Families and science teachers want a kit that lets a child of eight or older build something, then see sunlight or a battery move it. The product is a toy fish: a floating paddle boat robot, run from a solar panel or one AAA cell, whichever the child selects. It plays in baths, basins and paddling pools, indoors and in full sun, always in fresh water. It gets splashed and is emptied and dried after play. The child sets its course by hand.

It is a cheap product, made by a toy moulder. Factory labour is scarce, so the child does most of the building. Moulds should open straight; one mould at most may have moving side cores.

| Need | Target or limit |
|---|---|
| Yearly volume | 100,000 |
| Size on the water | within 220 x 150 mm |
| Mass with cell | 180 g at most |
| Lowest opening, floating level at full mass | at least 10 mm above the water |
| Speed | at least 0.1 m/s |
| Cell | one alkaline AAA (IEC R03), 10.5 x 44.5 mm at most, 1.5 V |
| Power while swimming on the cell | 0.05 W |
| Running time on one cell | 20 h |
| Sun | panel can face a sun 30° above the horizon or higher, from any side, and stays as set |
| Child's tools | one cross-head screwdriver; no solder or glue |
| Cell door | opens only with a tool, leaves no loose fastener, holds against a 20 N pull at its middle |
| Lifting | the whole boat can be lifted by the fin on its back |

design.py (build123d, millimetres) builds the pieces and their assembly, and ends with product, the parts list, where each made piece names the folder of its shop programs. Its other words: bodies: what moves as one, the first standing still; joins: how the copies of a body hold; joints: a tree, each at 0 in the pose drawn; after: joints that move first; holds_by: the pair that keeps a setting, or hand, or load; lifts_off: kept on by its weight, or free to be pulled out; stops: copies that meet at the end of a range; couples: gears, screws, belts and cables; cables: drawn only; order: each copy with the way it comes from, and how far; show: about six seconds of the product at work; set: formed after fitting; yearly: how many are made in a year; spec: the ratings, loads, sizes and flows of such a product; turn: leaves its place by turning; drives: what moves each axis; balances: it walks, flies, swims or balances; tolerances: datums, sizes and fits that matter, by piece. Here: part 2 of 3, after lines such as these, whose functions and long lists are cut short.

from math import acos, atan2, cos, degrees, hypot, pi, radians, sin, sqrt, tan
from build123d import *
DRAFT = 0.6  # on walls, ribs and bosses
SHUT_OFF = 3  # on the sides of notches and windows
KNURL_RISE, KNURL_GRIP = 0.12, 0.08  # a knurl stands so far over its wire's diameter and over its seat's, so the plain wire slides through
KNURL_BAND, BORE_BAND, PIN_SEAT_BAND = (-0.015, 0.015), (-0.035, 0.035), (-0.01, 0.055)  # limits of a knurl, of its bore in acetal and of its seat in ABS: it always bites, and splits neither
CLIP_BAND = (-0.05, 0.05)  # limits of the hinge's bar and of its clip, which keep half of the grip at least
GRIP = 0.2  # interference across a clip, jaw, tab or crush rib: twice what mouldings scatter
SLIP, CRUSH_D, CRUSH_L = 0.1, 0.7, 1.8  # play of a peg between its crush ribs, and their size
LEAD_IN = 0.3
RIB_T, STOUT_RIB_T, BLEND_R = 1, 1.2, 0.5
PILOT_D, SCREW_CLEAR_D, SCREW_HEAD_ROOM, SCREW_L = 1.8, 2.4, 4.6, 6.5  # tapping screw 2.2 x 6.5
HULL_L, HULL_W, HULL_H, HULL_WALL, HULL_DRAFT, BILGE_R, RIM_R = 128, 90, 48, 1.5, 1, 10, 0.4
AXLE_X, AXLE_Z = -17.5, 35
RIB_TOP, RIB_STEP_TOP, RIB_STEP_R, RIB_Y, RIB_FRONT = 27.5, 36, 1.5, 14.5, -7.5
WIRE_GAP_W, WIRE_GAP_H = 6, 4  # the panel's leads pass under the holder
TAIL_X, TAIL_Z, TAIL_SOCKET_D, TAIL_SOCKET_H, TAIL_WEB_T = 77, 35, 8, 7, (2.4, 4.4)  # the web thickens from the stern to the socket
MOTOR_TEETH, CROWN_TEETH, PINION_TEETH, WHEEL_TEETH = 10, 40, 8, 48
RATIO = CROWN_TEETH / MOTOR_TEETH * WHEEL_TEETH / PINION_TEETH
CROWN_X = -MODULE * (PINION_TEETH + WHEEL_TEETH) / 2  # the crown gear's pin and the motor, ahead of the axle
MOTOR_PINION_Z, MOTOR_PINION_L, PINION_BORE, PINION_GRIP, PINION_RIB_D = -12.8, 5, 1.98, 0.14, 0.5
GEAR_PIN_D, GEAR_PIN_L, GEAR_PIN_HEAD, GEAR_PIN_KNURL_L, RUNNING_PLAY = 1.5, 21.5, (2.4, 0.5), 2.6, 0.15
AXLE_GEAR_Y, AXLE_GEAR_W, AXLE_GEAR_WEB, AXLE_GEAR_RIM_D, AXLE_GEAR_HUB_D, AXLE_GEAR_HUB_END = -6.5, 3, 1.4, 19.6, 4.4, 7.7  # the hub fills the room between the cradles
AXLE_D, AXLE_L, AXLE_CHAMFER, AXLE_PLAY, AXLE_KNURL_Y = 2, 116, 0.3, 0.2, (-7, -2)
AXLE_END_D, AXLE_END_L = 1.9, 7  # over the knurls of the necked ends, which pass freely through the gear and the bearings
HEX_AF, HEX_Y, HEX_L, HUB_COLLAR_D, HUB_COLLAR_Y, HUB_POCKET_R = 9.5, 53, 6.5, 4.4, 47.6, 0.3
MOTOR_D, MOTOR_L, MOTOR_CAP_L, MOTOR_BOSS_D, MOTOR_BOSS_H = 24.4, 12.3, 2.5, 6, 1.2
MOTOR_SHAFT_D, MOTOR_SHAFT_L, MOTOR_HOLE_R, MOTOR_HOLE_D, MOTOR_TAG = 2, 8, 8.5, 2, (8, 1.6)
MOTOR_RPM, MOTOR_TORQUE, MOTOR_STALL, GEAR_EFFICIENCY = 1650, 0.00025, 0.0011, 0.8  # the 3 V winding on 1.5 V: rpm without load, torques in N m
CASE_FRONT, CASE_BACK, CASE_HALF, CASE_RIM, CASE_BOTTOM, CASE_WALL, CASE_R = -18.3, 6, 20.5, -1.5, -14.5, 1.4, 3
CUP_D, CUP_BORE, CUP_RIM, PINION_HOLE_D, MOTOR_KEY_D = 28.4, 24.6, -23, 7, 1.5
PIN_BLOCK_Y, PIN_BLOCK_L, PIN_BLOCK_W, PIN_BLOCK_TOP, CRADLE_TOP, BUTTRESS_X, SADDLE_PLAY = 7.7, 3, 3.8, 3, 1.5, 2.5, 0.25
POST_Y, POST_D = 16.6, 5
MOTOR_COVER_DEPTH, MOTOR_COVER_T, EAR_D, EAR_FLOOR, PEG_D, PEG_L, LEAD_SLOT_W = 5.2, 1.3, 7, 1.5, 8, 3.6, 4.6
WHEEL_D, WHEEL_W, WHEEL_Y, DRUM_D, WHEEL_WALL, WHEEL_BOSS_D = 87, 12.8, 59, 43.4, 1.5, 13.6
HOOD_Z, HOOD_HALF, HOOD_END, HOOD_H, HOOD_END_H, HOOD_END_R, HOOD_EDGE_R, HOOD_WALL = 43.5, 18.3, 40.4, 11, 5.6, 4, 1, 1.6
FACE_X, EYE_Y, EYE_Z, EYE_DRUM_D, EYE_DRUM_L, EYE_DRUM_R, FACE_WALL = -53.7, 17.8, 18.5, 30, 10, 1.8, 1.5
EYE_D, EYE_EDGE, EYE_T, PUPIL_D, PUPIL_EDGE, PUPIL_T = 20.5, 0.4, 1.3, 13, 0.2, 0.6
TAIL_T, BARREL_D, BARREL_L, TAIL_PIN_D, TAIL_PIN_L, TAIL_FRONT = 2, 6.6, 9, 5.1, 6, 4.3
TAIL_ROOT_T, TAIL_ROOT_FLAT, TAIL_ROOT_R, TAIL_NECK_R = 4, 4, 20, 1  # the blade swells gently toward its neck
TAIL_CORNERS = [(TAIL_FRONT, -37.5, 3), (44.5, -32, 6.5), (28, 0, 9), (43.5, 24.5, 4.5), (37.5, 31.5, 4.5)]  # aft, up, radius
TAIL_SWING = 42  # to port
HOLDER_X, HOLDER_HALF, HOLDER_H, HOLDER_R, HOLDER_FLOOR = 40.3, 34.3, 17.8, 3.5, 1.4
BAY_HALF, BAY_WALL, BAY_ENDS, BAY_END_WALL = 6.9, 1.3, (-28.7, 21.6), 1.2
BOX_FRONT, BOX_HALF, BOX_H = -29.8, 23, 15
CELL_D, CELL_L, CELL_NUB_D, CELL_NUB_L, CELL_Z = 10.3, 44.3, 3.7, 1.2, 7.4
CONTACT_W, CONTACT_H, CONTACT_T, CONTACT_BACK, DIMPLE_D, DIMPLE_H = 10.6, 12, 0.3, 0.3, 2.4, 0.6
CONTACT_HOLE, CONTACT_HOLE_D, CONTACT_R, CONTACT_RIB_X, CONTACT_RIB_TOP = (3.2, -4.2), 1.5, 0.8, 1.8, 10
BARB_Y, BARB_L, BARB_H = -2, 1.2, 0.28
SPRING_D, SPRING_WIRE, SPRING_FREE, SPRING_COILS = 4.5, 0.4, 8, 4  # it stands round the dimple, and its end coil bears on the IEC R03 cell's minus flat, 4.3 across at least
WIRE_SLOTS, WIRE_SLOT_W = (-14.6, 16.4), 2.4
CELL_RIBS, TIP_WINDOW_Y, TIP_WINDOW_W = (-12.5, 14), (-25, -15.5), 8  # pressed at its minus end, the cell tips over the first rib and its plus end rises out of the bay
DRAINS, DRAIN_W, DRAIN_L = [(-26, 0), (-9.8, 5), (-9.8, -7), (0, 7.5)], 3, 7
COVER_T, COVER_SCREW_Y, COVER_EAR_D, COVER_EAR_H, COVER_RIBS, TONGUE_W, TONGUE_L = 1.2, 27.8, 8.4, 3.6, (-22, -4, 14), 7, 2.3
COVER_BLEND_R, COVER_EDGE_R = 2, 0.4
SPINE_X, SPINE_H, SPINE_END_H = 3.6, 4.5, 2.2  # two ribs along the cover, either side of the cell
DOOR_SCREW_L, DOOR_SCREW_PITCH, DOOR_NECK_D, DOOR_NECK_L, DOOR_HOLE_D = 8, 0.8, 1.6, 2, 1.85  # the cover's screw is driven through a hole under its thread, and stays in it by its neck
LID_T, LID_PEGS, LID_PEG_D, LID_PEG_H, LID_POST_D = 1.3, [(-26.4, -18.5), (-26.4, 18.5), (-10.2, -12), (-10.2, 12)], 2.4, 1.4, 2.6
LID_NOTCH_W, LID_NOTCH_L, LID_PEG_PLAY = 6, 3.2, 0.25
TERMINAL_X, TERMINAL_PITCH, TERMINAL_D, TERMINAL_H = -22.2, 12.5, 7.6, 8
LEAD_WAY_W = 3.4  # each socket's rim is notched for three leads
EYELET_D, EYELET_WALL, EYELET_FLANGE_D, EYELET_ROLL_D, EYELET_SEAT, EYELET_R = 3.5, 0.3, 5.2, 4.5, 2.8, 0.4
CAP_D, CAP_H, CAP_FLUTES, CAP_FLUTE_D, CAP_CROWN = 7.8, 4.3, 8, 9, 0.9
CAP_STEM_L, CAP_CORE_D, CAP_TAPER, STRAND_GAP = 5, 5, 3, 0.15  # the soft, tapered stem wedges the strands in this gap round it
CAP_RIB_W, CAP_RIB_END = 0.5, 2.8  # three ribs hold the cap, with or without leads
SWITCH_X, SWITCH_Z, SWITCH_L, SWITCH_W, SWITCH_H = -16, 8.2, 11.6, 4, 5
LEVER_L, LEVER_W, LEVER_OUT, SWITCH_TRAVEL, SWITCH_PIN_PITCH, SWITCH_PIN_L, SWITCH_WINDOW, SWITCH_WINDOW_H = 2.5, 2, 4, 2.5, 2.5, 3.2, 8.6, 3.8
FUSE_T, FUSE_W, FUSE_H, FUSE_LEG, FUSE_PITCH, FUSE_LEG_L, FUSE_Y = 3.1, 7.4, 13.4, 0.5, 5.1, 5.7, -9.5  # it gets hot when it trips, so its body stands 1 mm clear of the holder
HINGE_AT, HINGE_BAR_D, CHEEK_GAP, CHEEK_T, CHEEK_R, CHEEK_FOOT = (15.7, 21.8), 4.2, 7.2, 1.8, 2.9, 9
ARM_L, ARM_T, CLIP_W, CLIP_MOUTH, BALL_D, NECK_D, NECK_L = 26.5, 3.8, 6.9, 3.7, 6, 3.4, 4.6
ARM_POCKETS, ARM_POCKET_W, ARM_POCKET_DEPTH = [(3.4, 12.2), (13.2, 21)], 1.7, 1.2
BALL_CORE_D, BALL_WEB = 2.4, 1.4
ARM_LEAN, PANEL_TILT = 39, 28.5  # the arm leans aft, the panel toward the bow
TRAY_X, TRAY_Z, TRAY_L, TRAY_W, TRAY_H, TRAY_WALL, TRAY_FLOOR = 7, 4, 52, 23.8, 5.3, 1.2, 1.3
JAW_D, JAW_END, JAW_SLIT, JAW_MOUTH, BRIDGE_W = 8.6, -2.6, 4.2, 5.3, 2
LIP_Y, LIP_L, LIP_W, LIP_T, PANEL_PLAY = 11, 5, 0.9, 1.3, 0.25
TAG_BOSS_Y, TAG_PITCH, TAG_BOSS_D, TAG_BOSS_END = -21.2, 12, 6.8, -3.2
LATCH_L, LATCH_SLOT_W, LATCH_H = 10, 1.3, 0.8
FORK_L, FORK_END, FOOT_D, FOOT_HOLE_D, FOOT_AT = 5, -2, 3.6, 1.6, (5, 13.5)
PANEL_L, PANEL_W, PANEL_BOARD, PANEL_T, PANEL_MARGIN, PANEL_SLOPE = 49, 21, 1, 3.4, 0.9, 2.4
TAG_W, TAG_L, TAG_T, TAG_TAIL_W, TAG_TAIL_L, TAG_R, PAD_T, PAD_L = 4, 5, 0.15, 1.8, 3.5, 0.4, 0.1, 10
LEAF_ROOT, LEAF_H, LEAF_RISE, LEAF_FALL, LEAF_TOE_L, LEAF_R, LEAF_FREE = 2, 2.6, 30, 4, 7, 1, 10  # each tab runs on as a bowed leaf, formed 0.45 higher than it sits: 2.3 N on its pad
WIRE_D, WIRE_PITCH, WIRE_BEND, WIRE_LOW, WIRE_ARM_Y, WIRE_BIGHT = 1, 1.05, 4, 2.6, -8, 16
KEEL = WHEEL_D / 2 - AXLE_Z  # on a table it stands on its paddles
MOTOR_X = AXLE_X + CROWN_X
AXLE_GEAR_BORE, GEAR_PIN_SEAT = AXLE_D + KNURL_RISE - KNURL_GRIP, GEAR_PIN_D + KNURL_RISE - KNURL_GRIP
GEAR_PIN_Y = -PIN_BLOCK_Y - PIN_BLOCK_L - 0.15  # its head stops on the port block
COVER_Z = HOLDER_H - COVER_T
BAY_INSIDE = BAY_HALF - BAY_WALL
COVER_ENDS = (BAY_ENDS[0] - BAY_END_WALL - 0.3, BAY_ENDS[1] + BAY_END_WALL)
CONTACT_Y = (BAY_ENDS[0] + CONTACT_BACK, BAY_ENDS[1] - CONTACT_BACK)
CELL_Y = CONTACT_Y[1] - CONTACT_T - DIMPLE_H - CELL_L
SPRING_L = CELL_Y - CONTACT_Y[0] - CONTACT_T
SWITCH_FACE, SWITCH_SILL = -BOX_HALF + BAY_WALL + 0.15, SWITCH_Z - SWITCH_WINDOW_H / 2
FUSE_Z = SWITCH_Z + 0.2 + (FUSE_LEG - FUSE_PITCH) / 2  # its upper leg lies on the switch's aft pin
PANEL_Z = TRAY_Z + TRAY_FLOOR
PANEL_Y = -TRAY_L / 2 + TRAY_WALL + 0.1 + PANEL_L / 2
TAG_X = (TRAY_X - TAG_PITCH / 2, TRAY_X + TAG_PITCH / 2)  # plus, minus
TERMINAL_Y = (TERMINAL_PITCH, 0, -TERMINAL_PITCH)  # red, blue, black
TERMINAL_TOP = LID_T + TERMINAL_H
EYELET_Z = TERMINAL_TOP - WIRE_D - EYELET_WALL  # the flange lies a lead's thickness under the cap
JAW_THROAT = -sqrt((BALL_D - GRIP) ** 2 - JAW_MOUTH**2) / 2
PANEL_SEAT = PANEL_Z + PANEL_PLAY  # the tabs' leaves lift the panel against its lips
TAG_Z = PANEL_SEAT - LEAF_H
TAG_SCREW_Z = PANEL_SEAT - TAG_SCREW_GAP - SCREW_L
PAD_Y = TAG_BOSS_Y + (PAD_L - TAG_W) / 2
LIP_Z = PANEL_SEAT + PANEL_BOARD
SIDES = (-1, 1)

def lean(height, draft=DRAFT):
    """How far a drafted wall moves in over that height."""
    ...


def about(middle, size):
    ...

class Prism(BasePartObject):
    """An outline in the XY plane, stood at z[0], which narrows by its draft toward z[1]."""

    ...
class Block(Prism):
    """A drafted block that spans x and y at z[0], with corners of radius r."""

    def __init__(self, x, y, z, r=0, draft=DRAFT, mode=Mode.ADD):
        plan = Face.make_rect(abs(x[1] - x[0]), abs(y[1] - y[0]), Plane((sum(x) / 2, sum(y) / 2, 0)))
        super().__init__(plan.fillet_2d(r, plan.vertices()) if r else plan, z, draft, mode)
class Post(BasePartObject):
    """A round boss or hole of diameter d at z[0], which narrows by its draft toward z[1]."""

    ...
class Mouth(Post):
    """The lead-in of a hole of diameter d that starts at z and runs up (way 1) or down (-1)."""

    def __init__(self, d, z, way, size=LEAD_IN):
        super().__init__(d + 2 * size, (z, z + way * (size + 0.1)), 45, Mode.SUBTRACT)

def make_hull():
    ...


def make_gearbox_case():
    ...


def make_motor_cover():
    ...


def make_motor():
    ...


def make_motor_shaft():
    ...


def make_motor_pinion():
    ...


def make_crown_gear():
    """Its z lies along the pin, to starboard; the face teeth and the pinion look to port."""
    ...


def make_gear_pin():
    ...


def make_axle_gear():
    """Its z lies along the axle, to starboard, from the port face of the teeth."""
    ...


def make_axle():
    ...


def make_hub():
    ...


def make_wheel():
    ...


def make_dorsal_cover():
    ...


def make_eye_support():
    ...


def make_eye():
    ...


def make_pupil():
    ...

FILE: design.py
def make_tail():
    """Lies flat: x aft, y up along the pin."""
    with BuildSketch() as outline:
        Polygon((0, 0.5), (TAIL_FRONT, 0.5), *[c[:2] for c in TAIL_CORNERS], (BARREL_D / 2, BARREL_L - 1.2), (0, BARREL_L - 1.2), align=None)
        for x, y, r in [*TAIL_CORNERS, (TAIL_FRONT, 0.5, TAIL_NECK_R), (BARREL_D / 2, BARREL_L - 1.2, TAIL_NECK_R)]:
            fillet(outline.vertices().sort_by_distance((x, y, 0))[0], r)
    with BuildPart() as tail:
        with BuildSketch(Plane.XZ.shift_origin((BARREL_D / 2, 0, 0))):  # the blade's thickness, round the foot of its neck
            with BuildLine():
                crest, flat = (TAIL_ROOT_FLAT, TAIL_ROOT_T / 2), (TAIL_ROOT_R, TAIL_T / 2)
                Polyline((0, 0), (0, crest[1]), crest)
                TangentArc(flat, crest, tangent=(-1, 0))
                Polyline(flat, (HULL_W, flat[1]), (HULL_W, 0))
                mirror(about=Plane.XZ)
            make_face()
        revolve(axis=Axis((BARREL_D / 2, 0, 0), (0, 0, 1)))
        extrude(outline.sketch, TAIL_ROOT_T, both=True, mode=Mode.INTERSECT)
        rim = [e for f in tail.faces() if abs(f.normal_at().Z) < 0.1 for e in f.edges() if abs(e.center().Z) > TAIL_T / 4]
        fillet(rim, BLEND_R)
        with BuildSketch() as barrel:
            Polygon((0, BARREL_L), (-BARREL_D / 2, BARREL_L), (-BARREL_D / 2, 0), (-TAIL_PIN_D / 2, 0), (-TAIL_PIN_D / 2, -TAIL_PIN_L), (0, -TAIL_PIN_L), align=None)
            fillet(barrel.vertices().sort_by_distance((-BARREL_D / 2, BARREL_L, 0))[0], 2)
            chamfer(barrel.vertices().sort_by_distance((-TAIL_PIN_D / 2, -TAIL_PIN_L, 0))[0], 0.5)
        revolve(axis=Axis.Y)
        for side in SIDES:  # two crush ribs set the friction
            with Locations(Plane((0, -TAIL_PIN_L / 2, side * (TAIL_PIN_D + SLIP + GRIP - CRUSH_D) / 2), z_dir=(0, 1, 0))):
                Post(CRUSH_D, about(0, CRUSH_L), 0)
    return tail.part


def cover_plan(half, play=0):
    """The battery cover's strip and the ear that blends into it, or their seat, which has so much play."""
    ear, port_end, starboard_end = COVER_EAR_D / 2 + play, COVER_ENDS[0] + 0.2 - play, COVER_ENDS[1] - 0.2 + play
    with BuildSketch(mode=Mode.PRIVATE) as plan:
        with Locations((0, port_end)):
            Rectangle(2 * half, starboard_end - port_end, align=(Align.CENTER, Align.MIN))
        with Locations((0, COVER_SCREW_Y - COVER_EAR_D / 2)):
            SlotCenterToCenter(COVER_EAR_D, 2 * ear, 90)
        shoulder = plan.vertices().filter_by_position(Axis.Y, starboard_end - 0.1, starboard_end + 0.1)
        fillet([v for v in shoulder if abs(v.X) < ear + 0.1], COVER_BLEND_R - play)
        fillet([v for v in plan.vertices() if abs(v.X) > half - 0.01], BLEND_R)
    return plan.sketch


def holder_drains(margin=0):
    """The openings in the holder's floor, which drain it into the hull."""
    with BuildPart(mode=Mode.PRIVATE) as drains:
        floor = (HOLDER_FLOOR, 0)
        Block(about(0, TIP_WINDOW_W + margin), (TIP_WINDOW_Y[0] - margin / 2, TIP_WINDOW_Y[1] + margin / 2), floor, 1, 0)
        with Locations(*DRAINS):
            Block(about(0, DRAIN_W + margin), about(0, DRAIN_L + margin), floor, 1, 0)
    return drains.part


def make_battery_holder():
    tongue_room = BAY_ENDS[0] - RIB_T + 0.1
    ear_seat = HOLDER_H - COVER_EAR_H
    pilot_end = ear_seat + EAR_FLOOR - DOOR_SCREW_L - 1.3
    with BuildPart(mode=Mode.PRIVATE) as hinge:
        with BuildSketch(Plane.XZ):
            with Locations(HINGE_AT):
                Circle(CHEEK_R)
            with Locations((BAY_INSIDE + 0.3, CHEEK_FOOT)):
                Rectangle(BAY_WALL - 0.5, COVER_Z - CHEEK_FOOT, align=Align.MIN)
            corners = [(BAY_HALF - 0.2, COVER_Z), (BAY_HALF - 0.2, CHEEK_FOOT)]
            touch = []
            for (x, z), way in zip(corners, SIDES):
                angle = atan2(z - HINGE_AT[1], x - HINGE_AT[0]) + way * acos(CHEEK_R / hypot(x - HINGE_AT[0], z - HINGE_AT[1]))
                touch.append((HINGE_AT[0] + CHEEK_R * cos(angle), HINGE_AT[1] + CHEEK_R * sin(angle)))
            Polygon(*corners, *touch[::-1], align=None)
        extrude(amount=CHEEK_GAP, both=True)
        with BuildPart(mode=Mode.INTERSECT):
            for side in SIDES:
                for z in 0, 2 * HOLDER_H:
                    Block((0, HOLDER_HALF), (side * CHEEK_GAP / 2, side * (CHEEK_GAP / 2 + CHEEK_T)), (HINGE_AT[1], z))
        with Locations(Plane.XZ):
            with Locations(HINGE_AT):
                Post(HINGE_BAR_D, about(0, CHEEK_GAP + CHEEK_T), 0)
    with BuildPart() as holder:
        for z in 0, HOLDER_H:
            Block(about(0, 2 * BAY_HALF), about(0, 2 * HOLDER_HALF), (BOX_H, z), HOLDER_R)
        Block((BOX_FRONT, 0), about(0, 2 * BOX_HALF), (BOX_H, 0), HOLDER_R)
        chamfer(holder.edges().group_by(Axis.Z)[0], LEAD_IN)
        Block((BOX_FRONT + BAY_WALL, -BAY_HALF), about(0, 2 * (BOX_HALF - BAY_WALL)), (BOX_H, HOLDER_FLOOR), 1.5, mode=Mode.SUBTRACT)
        Block(about(0, 2 * BAY_INSIDE), BAY_ENDS, (COVER_Z, HOLDER_FLOOR), mode=Mode.SUBTRACT)  # the cell's bay
        Prism(cover_plan(2 * BAY_HALF, 0.2), (HOLDER_H, COVER_Z), mode=Mode.SUBTRACT)  # seat of the cover
        Block(about(0, TONGUE_W + 0.6), (COVER_ENDS[0], BAY_ENDS[0] + 1), (COVER_Z, COVER_Z - COVER_T - 0.3), draft=0, mode=Mode.SUBTRACT)
        Block(about(0, TONGUE_W + 0.6 + 2 * lean(COVER_Z)), (BAY_WALL - HOLDER_HALF, tongue_room), (0, COVER_Z + 0.15), mode=Mode.SUBTRACT)  # room for its tongue
        with BuildPart(mode=Mode.SUBTRACT):  # cored out round the screw's boss
            Block(about(0, 2 * BAY_INSIDE - 0.3), (COVER_ENDS[1], HOLDER_HALF - BAY_WALL - 0.2), (0, ear_seat - HOLDER_FLOOR), 2.6)
            with Locations((0, COVER_SCREW_Y)):
                Post(POST_D, (ear_seat, pilot_end - HOLDER_FLOOR), mode=Mode.SUBTRACT)
        with Locations((0, COVER_SCREW_Y)):
            Post(COVER_EAR_D + 0.4, (HOLDER_H, ear_seat), mode=Mode.SUBTRACT)
            Post(PILOT_D, (ear_seat, pilot_end), 0, Mode.SUBTRACT)
            Mouth(PILOT_D, ear_seat, -1)
        Block(about(0, COVER_EAR_D + 0.3), (BAY_ENDS[1] - 1, COVER_SCREW_Y), (HOLDER_H, ear_seat), mode=Mode.SUBTRACT)
        for y, way in zip(CONTACT_Y, (1, -1)):  # each contact stands between four ribs
            for side in SIDES:
                Block(about(side * CONTACT_RIB_X, STOUT_RIB_T), (y - way * (CONTACT_BACK + 0.3), y), (HOLDER_FLOOR, CONTACT_RIB_TOP))
                face = y + way * CONTACT_T
                Block((side * (BAY_INSIDE - 1.3), side * (BAY_INSIDE + 0.3)), (face, face + way * STOUT_RIB_T), (HOLDER_FLOOR, CONTACT_RIB_TOP))
        add(holder_drains(), mode=Mode.SUBTRACT)
        for y in CELL_RIBS:  # the cell lies on two ribs
            Block(about(0, 2 * BAY_INSIDE), about(y, RIB_T), (CELL_Z - CELL_D / 2, HOLDER_FLOOR), draft=0)
        for y in WIRE_SLOTS:
            Block((-BAY_HALF - 1, -BAY_INSIDE + 1), about(y, WIRE_SLOT_W), (COVER_Z, HOLDER_FLOOR + 0.6), mode=Mode.SUBTRACT)
        under, back = SWITCH_Z - SWITCH_W / 2, SWITCH_FACE + SWITCH_H
        Block(about(SWITCH_X, SWITCH_WINDOW), (-BOX_HALF - 1, SWITCH_FACE + 1), (BOX_H, SWITCH_SILL), draft=SHUT_OFF, mode=Mode.SUBTRACT)
        for side in SIDES:  # the switch's pocket
            end = SWITCH_X + side * (SWITCH_L / 2 + 0.15)
            Block((end, end + side * RIB_T), (SWITCH_FACE - 0.6, back + 0.15 + RIB_T), (SWITCH_Z + 2, HOLDER_FLOOR), draft=-DRAFT)
            Block((end - side * 1.6, end + side * RIB_T), (back + 0.15, back + 0.15 + RIB_T), (SWITCH_Z + 2, HOLDER_FLOOR), draft=-DRAFT)
            Block(about(SWITCH_X + side * 1.8, RIB_T), (SWITCH_FACE - 0.6, back - 1), (under, HOLDER_FLOOR), draft=-DRAFT)
        for x, y in LID_PEGS[:2]:  # the front posts grow from the wall
            Block((BOX_FRONT + BAY_WALL / 2, x), about(y, LID_POST_D - 0.2), (BOX_H, HOLDER_FLOOR), draft=-DRAFT)
        with Locations(*LID_PEGS):
            Post(LID_POST_D, (BOX_H, HOLDER_FLOOR), -DRAFT)
            Post(LID_PEG_D, (BOX_H, BOX_H + LID_T + LID_PEG_H - LEAD_IN), 0)
            Post(LID_PEG_D, (BOX_H + LID_T + LID_PEG_H - LEAD_IN, BOX_H + LID_T + LID_PEG_H), 45)
        add(hinge.part)
    return holder.part


def make_terminal_lid():
    switch_top = SWITCH_Z + SWITCH_W / 2 - BOX_H
    with BuildPart() as lid:
        with BuildSketch() as plan:
            with Locations((BOX_FRONT, -BOX_HALF)):
                Rectangle(-BAY_HALF - BOX_FRONT - 0.2, 2 * BOX_HALF, align=Align.MIN)
            fillet(plan.vertices().group_by(Axis.X)[0], HOLDER_R)
            with Locations(*LID_PEGS):
                Circle((LID_PEG_D + LID_PEG_PLAY) / 2, mode=Mode.SUBTRACT)
        extrude(amount=LID_T)
        Block(about(BOX_FRONT, 2 * LID_NOTCH_L), about(0, LID_NOTCH_W), (LID_T, 0), draft=3, mode=Mode.SUBTRACT)  # the holder's leads come out here
        Block(about(SWITCH_X, SWITCH_WINDOW - 0.2), (-BOX_HALF, SWITCH_FACE), (0, SWITCH_SILL + SWITCH_WINDOW_H - BOX_H), draft=SHUT_OFF)  # closes the window over the switch
        Block(about(SWITCH_X, RIB_T + 0.2), (-BOX_HALF + 1, SWITCH_FACE + SWITCH_H - 1), (0, switch_top + 0.25))  # holds the switch down
        with Locations(*[(TERMINAL_X, y) for y in TERMINAL_Y]):
            Post(TERMINAL_D, (LID_T, TERMINAL_TOP), 1)
            Post(EYELET_FLANGE_D + 0.2, (TERMINAL_TOP, EYELET_Z), mode=Mode.SUBTRACT)
            Block((-TERMINAL_D, 0), about(0, LEAD_WAY_W), (TERMINAL_TOP, TERMINAL_TOP - WIRE_D), draft=3, mode=Mode.SUBTRACT)
            Post(EYELET_D + 0.15, (EYELET_Z, 0), 0, Mode.SUBTRACT)
            Post(EYELET_ROLL_D + 0.6, (0, EYELET_Z - EYELET_SEAT), 1, Mode.SUBTRACT)  # room for the setting punch
    return lid.part


def make_terminal_contact():
    with BuildPart() as eyelet:
        Post(EYELET_FLANGE_D, (0, EYELET_WALL), 0)
        Post(EYELET_D, (0, -EYELET_SEAT), 0)
        Post(EYELET_ROLL_D, (-EYELET_SEAT, -EYELET_SEAT - EYELET_WALL), 0)  # its end, as it is rolled over
        Post(EYELET_D - 2 * EYELET_WALL, (EYELET_WALL, -EYELET_SEAT - EYELET_WALL), 0, Mode.SUBTRACT)
        fillet(eyelet.edges().group_by(Axis.Z)[-1].sort_by(SortBy.RADIUS)[0], EYELET_R)  # the strands bend over its round mouth
    return eyelet.part


def make_terminal_cap():
    bore = EYELET_D - 2 * EYELET_WALL
    stem, rib = bore - 2 * STRAND_GAP, (bore + GRIP) / 2
    with BuildPart() as cap:
        with BuildSketch(Plane.XZ):
            with BuildLine():
                shoulder = (CAP_D / 2 - lean(CAP_H), CAP_H - CAP_CROWN)
                Polyline(shoulder, (CAP_D / 2, 0), (0, 0), (0, CAP_H))
                TangentArc((0, CAP_H), shoulder, tangent=(1, 0))
            make_face()
        revolve(axis=Axis.Z)
        with PolarLocations((CAP_D + CAP_FLUTE_D) / 2 - 0.5, CAP_FLUTES, 180 / CAP_FLUTES):
            Post(CAP_FLUTE_D, (CAP_H, 0), mode=Mode.SUBTRACT)
        Post(CAP_CORE_D, (0, CAP_H - 2), mode=Mode.SUBTRACT)  # cored out
        Post(stem, (-WIRE_D, CAP_H - 2), -DRAFT)
        Post(stem, (-WIRE_D, -CAP_STEM_L), CAP_TAPER)
        chamfer(cap.edges().group_by(Axis.Z)[0], LEAD_IN)
        with BuildPart(mode=Mode.PRIVATE) as ridge:
            with BuildSketch(Plane.XZ):
                Polygon((stem / 4, CAP_H - 2), (stem / 4, LEAD_IN - CAP_STEM_L), (stem / 3, LEAD_IN - CAP_STEM_L), (rib, -CAP_RIB_END), (rib, CAP_H - 2), align=None)
            extrude(amount=CAP_RIB_W / 2, both=True)
        with PolarLocations(0, 3):  # the leads come in between two of them
            add(ridge.part)
    return cap.part


def make_battery_cover():
    """Its z starts at the rim of the bay."""
    port_end, ear_bottom = COVER_ENDS[0] + 0.2, COVER_T - COVER_EAR_H
    with BuildPart(mode=Mode.PRIVATE) as spine:
        start, end = BAY_ENDS[0] + 0.4, COVER_SCREW_Y - COVER_EAR_D / 4 - 0.5
        Block(about(0, STOUT_RIB_T), (start, end), (0, -SPINE_H))
        with BuildSketch(Plane.YZ):  # shallower over the contacts
            deep, shallow = (CONTACT_Y[0] + SPINE_H - SPINE_END_H, CONTACT_Y[1] - SPINE_H), CONTACT_Y[1] - SPINE_END_H
            Polygon((start, 0), (start, -SPINE_END_H), (deep[0], -SPINE_H), (deep[1], -SPINE_H), (shallow, -SPINE_END_H), (end, -SPINE_END_H), (end, 0), align=None)
        extrude(amount=RIB_T, both=True, mode=Mode.INTERSECT)
    with BuildPart() as cover:
        Prism(cover_plan(BAY_HALF), (0, COVER_T), 3)
        fillet(cover.edges().group_by(Axis.Z)[-1], COVER_EDGE_R)
        with Locations((-SPINE_X, 0), (SPINE_X, 0)):
            add(spine.part)
        with Locations((0, COVER_SCREW_Y)):
            Post(COVER_EAR_D, (0, ear_bottom))
            Post(SCREW_HEAD_ROOM + 0.4, (COVER_T, ear_bottom + EAR_FLOOR), mode=Mode.SUBTRACT)
            Post(DOOR_HOLE_D, (COVER_T, ear_bottom), 0, Mode.SUBTRACT)
        Block(about(0, TONGUE_W), (port_end - TONGUE_L, port_end + 2 * TONGUE_L), (0, -COVER_T), draft=3)
        for y in COVER_RIBS:  # they centre the cover and keep the cell down
            Block(about(0, 2 * BAY_INSIDE - 0.3), about(y, STOUT_RIB_T), (0, CELL_Z + CELL_D / 2 + 0.3 - COVER_Z))
    return cover.part


def make_cell():
    with BuildPart() as cell:
        Post(CELL_D, (0, CELL_L - CELL_NUB_L), 0)
        chamfer(cell.edges().filter_by(GeomType.CIRCLE), 0.4)
        Post(CELL_NUB_D, (CELL_L - CELL_NUB_L, CELL_L), 0)
    return cell.part


def make_cell_contact():
    with BuildPart() as contact:
        with BuildSketch():
            RectangleRounded(CONTACT_W, CONTACT_H, CONTACT_R)
            edge, tip = CONTACT_W / 2, CONTACT_W / 2 + BARB_H  # a barb on each edge bites the bay's wall
            Polygon((-edge, BARB_Y - BARB_L), (edge, BARB_Y - BARB_L), (tip, BARB_Y), (-tip, BARB_Y), align=None)
            with Locations(*[(side * CONTACT_HOLE[0], CONTACT_HOLE[1]) for side in SIDES]):
                Circle(CONTACT_HOLE_D / 2, mode=Mode.SUBTRACT)
        extrude(amount=CONTACT_T)
        Post(DIMPLE_D + 2 * DIMPLE_H, (CONTACT_T, CONTACT_T + DIMPLE_H), 45)
        Post(DIMPLE_D + 2 * DIMPLE_H, (0, DIMPLE_H), 45, Mode.SUBTRACT)
    return contact.part


def make_cell_spring():
    with BuildPart() as spring:
        Post(SPRING_D, (0, SPRING_L), 0)
        Post(SPRING_D - 2 * SPRING_WIRE, (0, SPRING_L), 0, Mode.SUBTRACT)
    return spring.part


def make_switch_body():
    """Its base lies on z = 0, the lever points up and the pins down."""
    with BuildPart() as body:
        with Locations((0, 0, SWITCH_H / 2)):
            Box(SWITCH_L - 0.4, SWITCH_W - 0.4, SWITCH_H)  # base
            with Locations((0, 0, 0.4)):
                Box(SWITCH_L, SWITCH_W, SWITCH_H - 0.8)  # steel frame folded round it
            with Locations((0, 0, SWITCH_H / 2)):
                Box(LEVER_L + SWITCH_TRAVEL + 0.2, LEVER_W + 0.2, 2, mode=Mode.SUBTRACT)
        with GridLocations(SWITCH_PIN_PITCH, 0, 3, 1):
            Block(about(0, 0.6), about(0, 0.4), (0, -SWITCH_PIN_L), draft=0)
    return body.part


def make_switch_lever():
    with BuildPart() as lever:  # at the solar end of its travel
        Block(about(-SWITCH_TRAVEL / 2, LEVER_L), about(0, LEVER_W), (SWITCH_H - 0.95, SWITCH_H + LEVER_OUT), draft=0)
    return lever.part


def make_fuse():
    """Its legs point down from z = 0, one beside the other along y."""
    with BuildPart() as fuse:
        Block(about(0, FUSE_T), about(0, FUSE_W), (0, FUSE_H), 1, 0)
        for side in SIDES:
            Block(about(0, FUSE_LEG), about(side * FUSE_PITCH / 2, FUSE_LEG), (0, -FUSE_LEG_L), draft=0)
    return fuse.part


def make_support_arm():
    """Lies flat: z along the hinge, x toward the ball."""
    neck = ARM_L - NECK_L
    with BuildPart() as arm:
        for side in SIDES:
            Post(2 * CHEEK_R, (0, side * CLIP_W / 2))
        Block((0, neck), about(0, ARM_T), about(0, ARM_T), draft=0)
        with Locations(Plane.YZ):
            Post(NECK_D, (neck, ARM_L), 0)
        with Locations((ARM_L, 0)):
            Sphere(BALL_D / 2)
            for side in SIDES:  # cored out
                Post(BALL_CORE_D, (side * BALL_D / 2, side * BALL_WEB / 2), 3, Mode.SUBTRACT)
        Post(HINGE_BAR_D - GRIP, about(0, CLIP_W), 0, Mode.SUBTRACT)
        with BuildSketch():  # the clip's mouth and its lead-in
            throat, lip = -HINGE_BAR_D / 2 + 0.8, -CHEEK_R
            half = [(0, CLIP_MOUTH / 2), (throat, CLIP_MOUTH / 2), (lip, CLIP_MOUTH / 2 + 0.8)]
            Polygon(*half, *[(x, -y) for x, y in half[::-1]], align=None)
        extrude(amount=CLIP_W, both=True, mode=Mode.SUBTRACT)
        for side in SIDES:
            for pocket in ARM_POCKETS:
                Block(pocket, about(0, ARM_POCKET_W), (side * ARM_T / 2, side * (ARM_T / 2 - ARM_POCKET_DEPTH)), 0.5, 3, Mode.SUBTRACT)
    return arm.part


def lip_places():
    """Where the lips stand over the panel's edge: x, y and the way that each looks in."""
    inside = TRAY_W / 2 - TRAY_WALL
    sides = [Location((TRAY_X - way * inside, y), 90 - 90 * way) for way in SIDES for y in (-LIP_Y, LIP_Y)]
    return sides + [Location((TRAY_X, TRAY_WALL - TRAY_L / 2), 90)]


def leaf_line():
    """The underside of a tab as it sits, y and z from its hole: the corners at the leaf's root and crest, and its toe."""
    bend = radians(LEAF_RISE + LEAF_FALL) / 2
    crest = LEAF_H - TAG_T - LEAF_R + LEAF_R / cos(bend) * cos(bend - radians(LEAF_FALL))
    run = LEAF_ROOT + lean(crest, 90 - LEAF_RISE)
    return [(LEAF_ROOT, 0), (run, crest), (run + LEAF_TOE_L, crest - lean(LEAF_TOE_L, LEAF_FALL))]


def make_panel_holder():
    top, port_wall = TRAY_Z + TRAY_H, TRAY_WALL - TRAY_L / 2
    seat = BALL_D - GRIP
    toe_y, toe_z = leaf_line()[-1]
    ramp, bed, under = LEAF_ROOT + 0.7, TAG_Z + toe_z, TAG_Z - RIB_T
    with BuildPart(mode=Mode.PRIVATE) as trough:  # a tab slides in here, from the port end
        with BuildSketch(Plane.YZ):
            mouth, end = port_wall + 0.1 - TAG_BOSS_Y, toe_y + 1
            Polygon((mouth, PANEL_Z), (mouth, TAG_Z), (ramp, TAG_Z), (ramp + lean(bed - TAG_Z, 90 - LEAF_RISE), bed), (end, bed), (end, PANEL_Z), align=None)
        extrude(amount=TAG_W, both=True)
        Block(about(0, TAG_W + 0.3), (mouth, end), (TAG_Z, PANEL_Z), draft=-DRAFT, mode=Mode.INTERSECT)
    with BuildPart(mode=Mode.PRIVATE) as gusset:  # under the trough's ramp
        with BuildSketch(Plane.YZ):
            Polygon((-TAG_L / 2, TRAY_Z), (-TAG_L / 2, under), (ramp + 0.3, under), (ramp + 0.3 + lean(TRAY_Z - under, 90 - LEAF_RISE), TRAY_Z), align=None)
        extrude(amount=TAG_W, both=True)
        Block(about(0, TAG_W + 0.3 + 2 * RIB_T), (-TAG_L / 2, end), (TRAY_Z, under), mode=Mode.INTERSECT)
    with BuildPart() as tray:
        Block(about(TRAY_X, TRAY_W), about(0, TRAY_L), (TRAY_Z, top))
        Block(about(TRAY_X, TRAY_W - 2 * TRAY_WALL + 0.1), (port_wall, TRAY_L), (top, PANEL_Z), mode=Mode.SUBTRACT)
        with Locations(*lip_places()):
            Block((-0.3, LIP_W), about(0, LIP_L), (LIP_Z, LIP_Z + LIP_T), draft=3)
            Block((-0.1, LIP_W + 0.9), about(0, LIP_L + 1), (TRAY_Z, LIP_Z), draft=0, mode=Mode.SUBTRACT)
        for x in TAG_X:
            with Locations((x, TAG_BOSS_Y)):  # a screw seats in each boss, and its point pins a lead's tab
                Post(TAG_BOSS_D, (TRAY_Z, TAG_BOSS_END))
                add(gusset.part)
                add(trough.part, mode=Mode.SUBTRACT)
                Post(SCREW_HEAD_ROOM, (TAG_BOSS_END, TAG_SCREW_Z), mode=Mode.SUBTRACT)
                Post(PILOT_D + lean(TAG_Z - TAG_SCREW_Z), (TAG_SCREW_Z, TAG_Z), mode=Mode.SUBTRACT)
                Mouth(PILOT_D, TAG_SCREW_Z, 1)
            Block(about(x, TAG_W + 0.5), (-TRAY_L, port_wall + 0.3), (TRAY_Z, PANEL_SEAT + 0.3), draft=3, mode=Mode.SUBTRACT)
            Block(about(x, LATCH_SLOT_W), (TRAY_L / 2 - LATCH_L, TRAY_L), (TRAY_Z, PANEL_Z), draft=0, mode=Mode.SUBTRACT)
        with BuildSketch(Plane.YZ.offset(TRAY_X)):  # the latch's barb
            catch = PANEL_Y + PANEL_L / 2 + 0.3
            Polygon((catch, PANEL_Z), (TRAY_L / 2, PANEL_Z), (catch + 0.3, PANEL_Z + LATCH_H), (catch, PANEL_Z + LATCH_H), align=None)
        extrude(amount=(TAG_PITCH - TAG_W) / 2 - 0.3, both=True)
        with BuildPart():  # two jaws take the ball
            Post(JAW_D, (TRAY_Z, JAW_END))
            Block(about(0, 2 * JAW_D), about(0, JAW_SLIT + 0.1), (JAW_END, TRAY_Z), mode=Mode.SUBTRACT)
            Block(about(0, JAW_SLIT), about(0, BRIDGE_W), (TRAY_Z, seat / 2 - 0.3), draft=0)
        Sphere(seat / 2, mode=Mode.SUBTRACT)
        Post(JAW_MOUTH + 1, (JAW_END, JAW_THROAT), degrees(atan2(0.5, JAW_THROAT - JAW_END)), Mode.SUBTRACT)
        with BuildPart(mode=Mode.SUBTRACT):  # windows over the jaws
            Post(seat, (0, PANEL_Z), -DRAFT)
            Block(about(0, 2 * JAW_D), about(0, BRIDGE_W), (0, PANEL_Z), draft=0, mode=Mode.SUBTRACT)
        for side in SIDES:  # the folded arm lies in this fork
            edge = TRAY_X + TRAY_W / 2
            Block((edge - FORK_L, edge), (side * JAW_SLIT / 2, side * (JAW_SLIT / 2 + TRAY_WALL)), (TRAY_Z, FORK_END))
        with Locations(FOOT_AT):
            Post(FOOT_D, (TRAY_Z, FORK_END))
            Post(FOOT_HOLE_D, (FORK_END, TRAY_Z - RIB_T), mode=Mode.SUBTRACT)
    return tray.part


def make_solar_panel():
    with BuildPart() as panel:
        Block(about(0, PANEL_W), about(0, PANEL_L), (0, PANEL_BOARD), 1, 0)
        with BuildPart() as dome:  # the cells lie under a dome of epoxy
            slope = degrees(atan2(PANEL_SLOPE, PANEL_T - PANEL_BOARD))
            Block(about(0, PANEL_W - 2 * PANEL_MARGIN), about(0, PANEL_L - 2 * PANEL_MARGIN), (PANEL_BOARD, PANEL_T), 0, slope)
            fillet(dome.edges().group_by(Axis.Z)[-1] + dome.edges().group_by(Axis.Z)[1], PANEL_SLOPE)
        with Locations(*[(x - TRAY_X, PAD_Y - PANEL_Y) for x in TAG_X]):
            Block(about(0, TAG_W), about(0, PAD_L), (0, PAD_T), draft=0, mode=Mode.SUBTRACT)
    return panel.part


def make_panel_pad():
    with BuildPart() as pad:
        Block(about(0, TAG_W), about(0, PAD_L), (0, PAD_T), draft=0)
    return pad.part


def make_lead_tab():
    root, crest, toe = leaf_line()
    with BuildPart() as tab:
        with BuildSketch(Plane.YZ):
            with BuildLine() as side:
                Polyline((-TAG_L / 2 - TAG_TAIL_L, 0), root, crest, toe)
                fillet(side.vertices().sort_by_distance((*root, 0))[0], LEAF_R + TAG_T)
                fillet(side.vertices().sort_by_distance((*crest, 0))[0], LEAF_R)
                offset(amount=TAG_T, side=Side.LEFT)
            make_face()
        extrude(amount=TAG_W, both=True)
        with BuildSketch() as outline:
            with Locations((0, -TAG_L / 2)):
                Rectangle(TAG_W, toe[0] + TAG_L / 2, align=(Align.CENTER, Align.MIN))
                Rectangle(TAG_TAIL_W, 2 * TAG_TAIL_L)  # the lead is soldered to this tail
            fillet(outline.vertices(), TAG_R)
            Circle(SCREW_CLEAR_D / 2, mode=Mode.SUBTRACT)
        extrude(amount=2 * LEAF_H, both=True, mode=Mode.INTERSECT)
    return tab.part


def pan_head_screw(length, neck=()):
    """A tapping screw of 2.2; neck is the radius and the level of each corner between its thread and its head."""
    with BuildPart() as screw:
        with BuildSketch(Plane.XZ):
            Polygon((0, -length), (0.2, -length), (1.1, 1.76 - length), *(neck or [(1.1, 0)]), (2.1, 0), (2.1, 1.06), (1.4, 1.83), (0, 1.83), align=None)
        revolve(axis=Axis.Z)
        with PolarLocations(0, 2, 0, 180):  # cross recess
            Block(about(0, 2.3), about(0, 0.6), (1.83, 0.9), draft=10, mode=Mode.SUBTRACT)
    return screw.part


def make_screw():
    return pan_head_screw(SCREW_L)


def make_door_screw():
    return pan_head_screw(DOOR_SCREW_L, [(1.1, -DOOR_NECK_L), (DOOR_NECK_D / 2, -DOOR_NECK_L), (DOOR_NECK_D / 2, 0)])


# Where each unit stands
BOAT = Pos(0, 0, KEEL)

GEARBOX = BOAT * Pos(AXLE_X, 0, AXLE_Z)
MOTOR = GEARBOX * Pos(CROWN_X, 0, CASE_BOTTOM)
MOTOR_COVER = GEARBOX * Pos(CROWN_X, 0, CUP_RIM)
STARBOARD, PORT, UPSIDE_DOWN = Rot(-90, 0, 0), Rot(90, 0, 0), Rot(180, 0, 0)
FACE = BOAT * Plane((FACE_X, 0, HULL_H), x_dir=(0, -1, 0), z_dir=(-1, 0, 0)).location
TAIL = BOAT * Pos(TAIL_X, 0, TAIL_Z) * Rot(0, 0, -TAIL_SWING) * PORT
HOLDER = BOAT * Pos(HOLDER_X, 0, RIB_TOP)
LID = HOLDER * Pos(0, 0, BOX_H)
SWITCH = HOLDER * Pos(SWITCH_X, SWITCH_FACE + SWITCH_H, SWITCH_Z) * PORT
HINGE = HOLDER * Pos(HINGE_AT[0], 0, HINGE_AT[1])
ARM = HINGE * Rot(0, ARM_LEAN - 90, 0)
TRAY = Pos((ARM * Pos(ARM_L, 0, 0)).position) * Rot(0, -PANEL_TILT, 0)
EYES = [FACE * Pos(side * EYE_Y, EYE_Z, EYE_DRUM_L) for side in SIDES]
TERMINALS = [LID * Pos(TERMINAL_X, y) for y in TERMINAL_Y]
TAGS = [TRAY * Pos(x, TAG_BOSS_Y) for x in TAG_X]

if __name__ == "__main__":
    wheel, hub, screw, eye, pupil = make_wheel(), make_hub(), make_screw(), make_eye(), make_pupil()
    contact, eyelet, cap, tab, pad = make_cell_contact(), make_terminal_contact(), make_terminal_cap(), make_lead_tab(), make_panel_pad()
    assembly = Compound(children=[
        BOAT * make_hull(),  # Hull-1
        GEARBOX * make_gearbox_case(),  # Gearbox case-1
        MOTOR * make_motor(),  # Motor-1
        MOTOR * make_motor_shaft(),  # Motor shaft-1
        GEARBOX * Pos(CROWN_X, 0, MOTOR_PINION_Z) * Rot(0, 0, 90) * make_motor_pinion(),  # Motor pinion-1
        MOTOR_COVER * make_motor_cover(),  # Motor cover-1
        *[MOTOR_COVER * Pos(0, side * POST_Y, -EAR_FLOOR) * UPSIDE_DOWN * screw for side in SIDES],  # Screw
        GEARBOX * Pos(CROWN_X, 0, 0) * STARBOARD * make_crown_gear(),  # Crown gear-1
        GEARBOX * Pos(CROWN_X, GEAR_PIN_Y, 0) * STARBOARD * make_gear_pin(),  # Gear pin-1
        GEARBOX * STARBOARD * make_axle(),  # Axle-1
        GEARBOX * STARBOARD * Pos(0, 0, AXLE_GEAR_Y) * Rot(0, 0, 180 / WHEEL_TEETH) * make_axle_gear(),  # Axle gear-1
        *[GEARBOX * side * Pos(0, 0, HEX_Y) * hub for side in (PORT, STARBOARD)],  # Hub
        *[GEARBOX * side * Pos(0, 0, WHEEL_Y) * wheel for side in (PORT, STARBOARD)],  # Paddle wheel
        BOAT * Pos(MOTOR_X, 0, HOOD_Z) * make_dorsal_cover(),  # Dorsal cover-1
        FACE * make_eye_support(),  # Eye support-1
        *[place * eye for place in EYES],  # Eye
        *[place * Pos(0, 0, EYE_T) * pupil for place in EYES],  # Pupil
        TAIL * make_tail(),  # Tail-1
        HOLDER * make_battery_holder(),  # Battery holder-1
        LID * make_terminal_lid(),  # Terminal lid-1
        *[place * Pos(0, 0, EYELET_Z) * eyelet for place in TERMINALS],  # Terminal contact
        *[place * Pos(0, 0, TERMINAL_TOP) * cap for place in TERMINALS],  # Terminal cap
        SWITCH * make_switch_body(),  # Slide switch-1
        SWITCH * make_switch_lever(),  # Switch lever-1
        HOLDER * Pos(SWITCH_X + SWITCH_PIN_PITCH, FUSE_Y, FUSE_Z) * STARBOARD * make_fuse(),  # Fuse-1
        HOLDER * Pos(0, CONTACT_Y[0], CELL_Z) * Rot(0, 0, 180) * PORT * contact,  # Cell contact-1
        HOLDER * Pos(0, CONTACT_Y[1], CELL_Z) * PORT * contact,  # Cell contact-2
        HOLDER * Pos(0, CELL_Y - SPRING_L, CELL_Z) * STARBOARD * make_cell_spring(),  # Cell spring-1
        HOLDER * Pos(0, CELL_Y, CELL_Z) * STARBOARD * make_cell(),  # Cell-1
        HOLDER * Pos(0, 0, COVER_Z) * make_battery_cover(),  # Battery cover-1
        HOLDER * Pos(0, COVER_SCREW_Y, HOLDER_H - COVER_EAR_H + EAR_FLOOR) * make_door_screw(),  # Door screw-1
        ARM * PORT * make_support_arm(),  # Support arm-1
        TRAY * make_panel_holder(),  # Panel holder-1
        TRAY * Pos(TRAY_X, PANEL_Y, PANEL_SEAT) * make_solar_panel(),  # Solar panel-1
        *[place * Pos(0, PAD_Y - TAG_BOSS_Y, PANEL_SEAT) * pad for place in TAGS],  # Solar panel pad
        *[place * Pos(0, 0, TAG_Z) * tab for place in TAGS],  # Lead tab
        *[place * Pos(0, 0, TAG_SCREW_Z) * UPSIDE_DOWN * screw for place in TAGS],  # Screw
    ])


def at(place, x=0, y=0, z=0):
    """A point of that unit, in the product."""
    return [round(v, 2) for v in (place * Pos(x, y, z)).position]


def way(place, x=0, y=0, z=0):
    """A direction of that unit, in the product."""
    return [round(v, 4) for v in ((place * Pos(x, y, z)).position - place.position).normalized()]


def copies(name, *numbers):
    return [f"{name}-{n}" for n in numbers]


def put(names, side, travel):
    return {"put": names if isinstance(names, list) else [names], "from": side, "travel": travel}


def held(d, band, *places):
    """A piece's round faces of diameter d, each by a point on its axis, and their limits."""
    return [{"at": list(place), "d": round(d, 2), "size": list(band)} for place in places]


UP, DOWN, TO_PORT, TO_STARBOARD, AHEAD, AFT = [0, 0, 1], [0, 0, -1], [0, -1, 0], [0, 1, 0], [-1, 0, 0], [1, 0, 0]
RED, BLUE, BLACK = TERMINAL_Y
SOCKET_X, SOCKET_Z = TERMINAL_X - TERMINAL_D / 2 - 0.4, BOX_H + TERMINAL_TOP - WIRE_D / 2
NOTCH_X, RISER_X = BOX_FRONT + (BAY_WALL + LID_NOTCH_L) / 2, BOX_FRONT - 0.8
PIN_Y = SWITCH_FACE + SWITCH_H + SWITCH_PIN_L - 0.4


def via(point, heading, place=HOLDER, body="hull"):
    """A point on a lead's way."""
    return [body, at(place, *point), way(place, *heading)]


def lead(colour, through):
    return {"d": WIRE_D, "finish": f"{colour} plastic", "through": through}


def into_socket(y):
    """Through the socket's notch, where the cap clamps it; the bare end that the stem wedges in the eyelet is left off"""
    return [via((SOCKET_X, y, SOCKET_Z), AFT), via((TERMINAL_X - EYELET_D / 2 - 0.2, y, SOCKET_Z), AFT)]


def up_the_front(y):
    """Between the dorsal cover and the holder, up to a socket."""
    return [via((RISER_X, y, 1), UP), via((RISER_X, y, SOCKET_Z - WIRE_BEND), UP), *into_socket(y)]


def out_of_box(notch_y, y):
    """Through the lid's notch and over to a socket."""
    side = (y - notch_y) / TERMINAL_PITCH
    crest = via((RISER_X + WIRE_D / 2, y - side * 1.2 * WIRE_BEND, SOCKET_Z - (1 - abs(side)) * WIRE_BEND), (0, side, 1 - abs(side)))
    return [via((NOTCH_X, notch_y, BOX_H), (-0.5, 0, 1)), crest, *into_socket(y)]


def from_contact(end):
    """From a cell contact, along the bay's corner and out through its slot."""
    slot, toward = WIRE_SLOTS[end], (1, -1)[end]
    start = via((-CONTACT_HOLE[0], CONTACT_Y[end] + toward * CONTACT_T, CELL_Z + CONTACT_HOLE[1]), (0, toward, -0.2))
    return [start, via((-BAY_HALF, slot, WIRE_LOW), AHEAD)]


def from_pin(x, notch_y, rise):
    """From a pin of the switch to under the lid's notch."""
    return [via((x, PIN_Y, SWITCH_Z), TO_STARBOARD), via((x - WIRE_BEND, notch_y - WIRE_BEND / 2 + rise, SWITCH_Z + rise), (-1, 0.7, 0.2))]


def from_motor(side, y):
    """Out of the motor cover's slot and aft over the hull's floor."""
    tag = (side * (MOTOR_TAG[1] - 0.2), -MOTOR_L - WIRE_D / 2 - 0.1)
    return [via((MOTOR_TAG[0], *tag), AFT, MOTOR), via((CUP_D / 2 + 1, *tag), AFT, MOTOR), via((RISER_X, y - side * 0.6, -2 * WIRE_BEND), UP)]


def from_panel(side, y):
    """Round the tray's port end, loose beside the arm, down behind the cell's bay into a bight that holds the slack, and forward under the holder."""
    tag_x, lane, under = TRAY_X + side * TAG_PITCH / 2, side * WIRE_PITCH * 0.7, WIRE_D - WIRE_GAP_H
    tail, solder = TAG_BOSS_Y - TAG_L / 2 - TAG_TAIL_L + 1, TAG_Z + TAG_T + WIRE_D / 2
    behind = BAY_HALF + WIRE_BEND + 1
    return [
        via((tag_x, tail, solder), TO_PORT, TRAY, "panel"),
        via(((tag_x + TRAY_X + lane) / 2, tail - WIRE_BEND, solder - WIRE_BEND / 1.3), (-side, 0, -1), TRAY, "panel"),
        via((TRAY_X + lane, tail, solder - 1.5 * WIRE_BEND), TO_STARBOARD, TRAY, "panel"),
        via((TRAY_X + lane, TAG_BOSS_Y + TAG_BOSS_D, solder - 1.5 * WIRE_BEND), TO_STARBOARD, TRAY, "panel"),
        via((HINGE_AT[0], WIRE_ARM_Y + lane, HINGE_AT[1]), (-0.3, 0, -1)),
        via((behind + lane, WIRE_ARM_Y / 2 + lane / 2, 0), DOWN),
        via((behind + lane, -lane, -WIRE_BIGHT / 2), DOWN),
        via((behind / 2 - 1, -lane, -WIRE_BIGHT), AHEAD),
        via((WIRE_BEND - BAY_HALF + 1, -lane, under - WIRE_BEND - 1), UP),
        via((-BAY_HALF - 0.5, -lane, under), AHEAD),
        via((RISER_X + WIRE_BEND, y - WIRE_D / 2, under), AHEAD),
    ]


ORANGE, GREY = "#f5a021 plastic", "#b9b9bd plastic"
PANEL = "solar panel 2 V 0.1 W, 49 x 21 x 3.4, epoxy"
CAN_MOTOR = "small brushed DC solar motor 300 with leads, 3 V, 3500 rpm"
SLIDE_SWITCH = "slide switch SPDT, 11.6 x 4, 2.5 mm travel, lever 4"
STICK_ON_EYE = "self-adhesive domed toy eye 20 mm, white disc with black pupil disc"

product = {
    "name": "Hybrid solar paddle boat robot (toy fish)",
    "yearly": 100000,
    "pieces": {
        "Hull": {"folder": "hull", "material": "ABS", "finish": "white plastic"},
        "Gearbox case": {"folder": "gearbox_case", "material": "ABS", "finish": "#cfcfd2 plastic"},
        "Motor cover": {"folder": "motor_cover", "material": "ABS", "finish": "#cfcfd2 plastic"},
        "Motor pinion": {"folder": "motor_pinion", "material": "acetal (POM)", "finish": "white plastic"},
        "Crown gear": {"folder": "crown_gear", "material": "PA6", "finish": "#ece6d2 plastic"},
        "Axle gear": {"folder": "axle_gear", "material": "acetal (POM)", "finish": "white plastic"},
        "Axle": {"folder": "axle", "material": "stainless steel 304", "finish": "stainless steel"},
        "Gear pin": {"folder": "gear_pin", "material": "stainless steel 304", "finish": "stainless steel"},
        "Hub": {"folder": "hub", "material": "acetal (POM)", "finish": GREY},
        "Paddle wheel": {"folder": "paddle_wheel", "material": "ABS", "finish": ORANGE},
        "Dorsal cover": {"folder": "dorsal_cover", "material": "ABS", "finish": ORANGE},
        "Eye support": {"folder": "eye_support", "material": "ABS", "finish": ORANGE},
        "Tail": {"folder": "tail", "material": "ABS", "finish": ORANGE},
        "Battery holder": {"folder": "battery_holder", "material": "ABS", "finish": GREY},
        "Terminal lid": {"folder": "terminal_lid", "material": "ABS", "finish": GREY},
        "Terminal cap": {"folder": "terminal_cap", "material": "LDPE", "finish": GREY},
        "Battery cover": {"folder": "battery_cover", "material": "ABS", "finish": GREY},
        "Support arm": {"folder": "support_arm", "material": "acetal (POM)", "finish": GREY},
        "Panel holder": {"folder": "panel_holder", "material": "ABS", "finish": GREY},
        "Cell contact": {"folder": "cell_contact", "material": "brass C260", "finish": "nickel"},
        "Cell spring": {"folder": "cell_spring", "material": "stainless steel 304", "finish": "nickel"},
        "Lead tab": {"folder": "lead_tab", "material": "phosphor bronze", "finish": "tin"},
        "Motor": {"bought": CAN_MOTOR, "material": "steel", "finish": "zinc steel", "grams": 21.4},
        "Motor shaft": {"bought": CAN_MOTOR, "material": "steel", "finish": "steel", "grams": 0.5},
        "Screw": {"bought": "TAPPING 2.2x6.5", "finish": "nickel"},
        "Door screw": {"bought": "captive pan head tapping screw 2.2 x 8, cross recess, necked to 1.6 x 2", "material": "steel", "finish": "nickel", "grams": 0.3,
                       "threads": [{"male": True, "d": 2.2, "pitch": -DOOR_SCREW_PITCH, "from": [0, 0, -DOOR_NECK_L], "to": [0, 0, -DOOR_SCREW_L]}]},
        "Cell": {"bought": "CELL AAA", "finish": "#30343a paint", "grams": 11},
        "Slide switch": {"bought": SLIDE_SWITCH, "material": "zinc steel", "finish": "blackened steel", "grams": 0.51},
        "Switch lever": {"bought": SLIDE_SWITCH, "material": "pom", "finish": "black plastic", "grams": 0.04},
        "Fuse": {"bought": "resettable fuse, holds 0.3 A, trips at 0.6 A, radial legs 5.1 apart, 7.4 x 13.4 x 3.1", "material": "epoxy", "finish": "#d9a520 plastic", "grams": 0.4},
        "Terminal contact": {"bought": "brass eyelet 3.5 x 0.3 x 4, flange 5.2", "material": "brass", "finish": "brass", "grams": 0.14, "set": True},
        "Solar panel": {"bought": PANEL, "material": "silicon, fibreglass and epoxy", "finish": "#45454a plastic", "grams": 3.6},
        "Solar panel pad": {"bought": PANEL, "material": "tinned copper", "finish": "tinned"},
        "Eye": {"bought": STICK_ON_EYE, "material": "PVC", "finish": "white plastic", "grams": 0.45},
        "Pupil": {"bought": STICK_ON_EYE, "material": "PVC", "finish": "black plastic", "grams": 0.07},
    },
    "bodies": {
        "hull": ["Hull-1"],
        "paddles": ["Axle-1", "Axle gear-1", *copies("Hub", 1, 2), *copies("Paddle wheel", 1, 2)],
        "crown gear": ["Crown gear-1"],
        "rotor": ["Motor shaft-1", "Motor pinion-1"],
        "arm": ["Support arm-1"],
        "panel": ["Panel holder-1", "Solar panel-1", *copies("Solar panel pad", 1, 2), *copies("Lead tab", 1, 2), *copies("Screw", 3, 4)],
        "tail": ["Tail-1"],
        "lever": ["Switch lever-1"],
    },
    "joins": [
        ["Gear pin-1", "Gearbox case-1", "press"],
        ["Axle gear-1", "Axle-1", "press"],
        *[[f"Hub-{n}", "Axle-1", "press"] for n in (1, 2)],
        *[[f"Paddle wheel-{n}", f"Hub-{n}", "press"] for n in (1, 2)],
        ["Motor pinion-1", "Motor shaft-1", "press"],
        ["Motor cover-1", "Hull-1", "press"],
        ["Gearbox case-1", "Hull-1", "snap"],
        ["Dorsal cover-1", "Gearbox case-1", "snap"],
        ["Eye support-1", "Hull-1", "press"],
        *[[eye, "Eye support-1", "glue"] for eye in copies("Eye", 1, 2)],
        ["Battery holder-1", "Hull-1", "press"],
        ["Terminal lid-1", "Battery holder-1", "glue"],  # solvent cement on the rim and the pegs
        *[[eyelet, "Terminal lid-1", "stake"] for eyelet in copies("Terminal contact", 1, 2, 3)],
        *[[f"Terminal cap-{n}", f"Terminal contact-{n}", "press"] for n in (1, 2, 3)],
        *[[contact, "Battery holder-1", "press"] for contact in copies("Cell contact", 1, 2)],
        ["Cell spring-1", "Cell contact-1", "solder"],
        ["Fuse-1", "Slide switch-1", "solder"],
        ["Solar panel-1", "Panel holder-1", "snap"],
        ["Support arm-1", "Battery holder-1", "snap"],
        ["Panel holder-1", "Support arm-1", "snap"],
    ],
    "tolerances": {
        "Axle": {"features": held(AXLE_D + KNURL_RISE, KNURL_BAND, (0, 0, sum(AXLE_KNURL_Y) / 2)) + held(AXLE_END_D, KNURL_BAND, *[(0, 0, side * (AXLE_L - AXLE_END_L) / 2) for side in SIDES])},
        "Axle gear": {"features": held(AXLE_GEAR_BORE, BORE_BAND, (0, 0, AXLE_GEAR_W / 2))},
        "Hub": {"features": held(AXLE_END_D - KNURL_GRIP, BORE_BAND, (0, 0, (AXLE_L - AXLE_END_L) / 2 - HEX_Y))},
        "Gear pin": {"features": held(GEAR_PIN_D + KNURL_RISE, KNURL_BAND, (0, 0, GEAR_PIN_KNURL_L / 2))},
        "Gearbox case": {"features": held(GEAR_PIN_SEAT, PIN_SEAT_BAND, (CROWN_X, -PIN_BLOCK_Y - PIN_BLOCK_L / 2, 0))},
        "Battery holder": {"features": held(HINGE_BAR_D, CLIP_BAND, (HINGE_AT[0], 0, HINGE_AT[1]))},
        "Support arm": {"features": held(HINGE_BAR_D - GRIP, CLIP_BAND, (0, 0, 0))},
    },
    "joints": [
        {"name": "paddles", "type": "hinge", "on": "hull", "moves": "paddles", "at": at(GEARBOX), "axis": TO_PORT},
        {"name": "crown gear", "type": "hinge", "on": "hull", "moves": "crown gear", "at": at(GEARBOX, CROWN_X), "axis": TO_PORT},
        {"name": "rotor", "type": "hinge", "on": "hull", "moves": "rotor", "at": at(MOTOR), "axis": UP},
        {"name": "arm", "type": "hinge", "on": "hull", "moves": "arm", "at": at(HINGE), "axis": TO_STARBOARD, "range": [-107, 50], "after": {"tail": -80}, "holds_by": ["Support arm-1", "Battery holder-1"]},  # the tail is swung aside before the panel lies down aft
        {"name": "panel", "type": "ball", "on": "arm", "moves": "panel", "at": at(TRAY), "axis": way(ARM, 1), "range": {"tilt": [-5, 5], "lean": [-150, 24], "turn": [-180, 180]}, "after": {"arm": -ARM_LEAN}, "holds_by": ["Panel holder-1", "Support arm-1"]},  # tilt is that in the jaws' slit; with the tray square on the arm it is 24 each way
        {"name": "tail", "type": "hinge", "on": "hull", "moves": "tail", "at": at(TAIL), "axis": UP, "range": [-85, 169], "holds_by": ["Tail-1", "Hull-1"], "lifts_off": True},  # friction keeps it on, not its weight: it is pulled up out of its socket
        {"name": "switch", "type": "slide", "on": "hull", "moves": "lever", "at": at(SWITCH), "axis": AFT, "range": [0, SWITCH_TRAVEL]},
    ],
    "stops": [{"joint": "arm", "at": 50, "between": ["Support arm-1", "Hull-1"]}],
    "couples": [
        {"follows": "crown gear", "drive": "paddles", "ratio": -WHEEL_TEETH / PINION_TEETH, "between": ["Crown gear-1", "Axle gear-1"]},
        {"follows": "rotor", "drive": "crown gear", "ratio": -CROWN_TEETH / MOTOR_TEETH, "between": ["Motor pinion-1", "Crown gear-1"]},
    ],
    "drives": [
        {"joint": "paddles", "by": ["Motor-1", "Motor shaft-1"], "rated": MOTOR_TORQUE * RATIO * GEAR_EFFICIENCY, "peak": MOTOR_STALL * RATIO * GEAR_EFFICIENCY, "speed": round(6 * MOTOR_RPM / RATIO), "brake": False},
    ],
    "balances": True,  # it floats
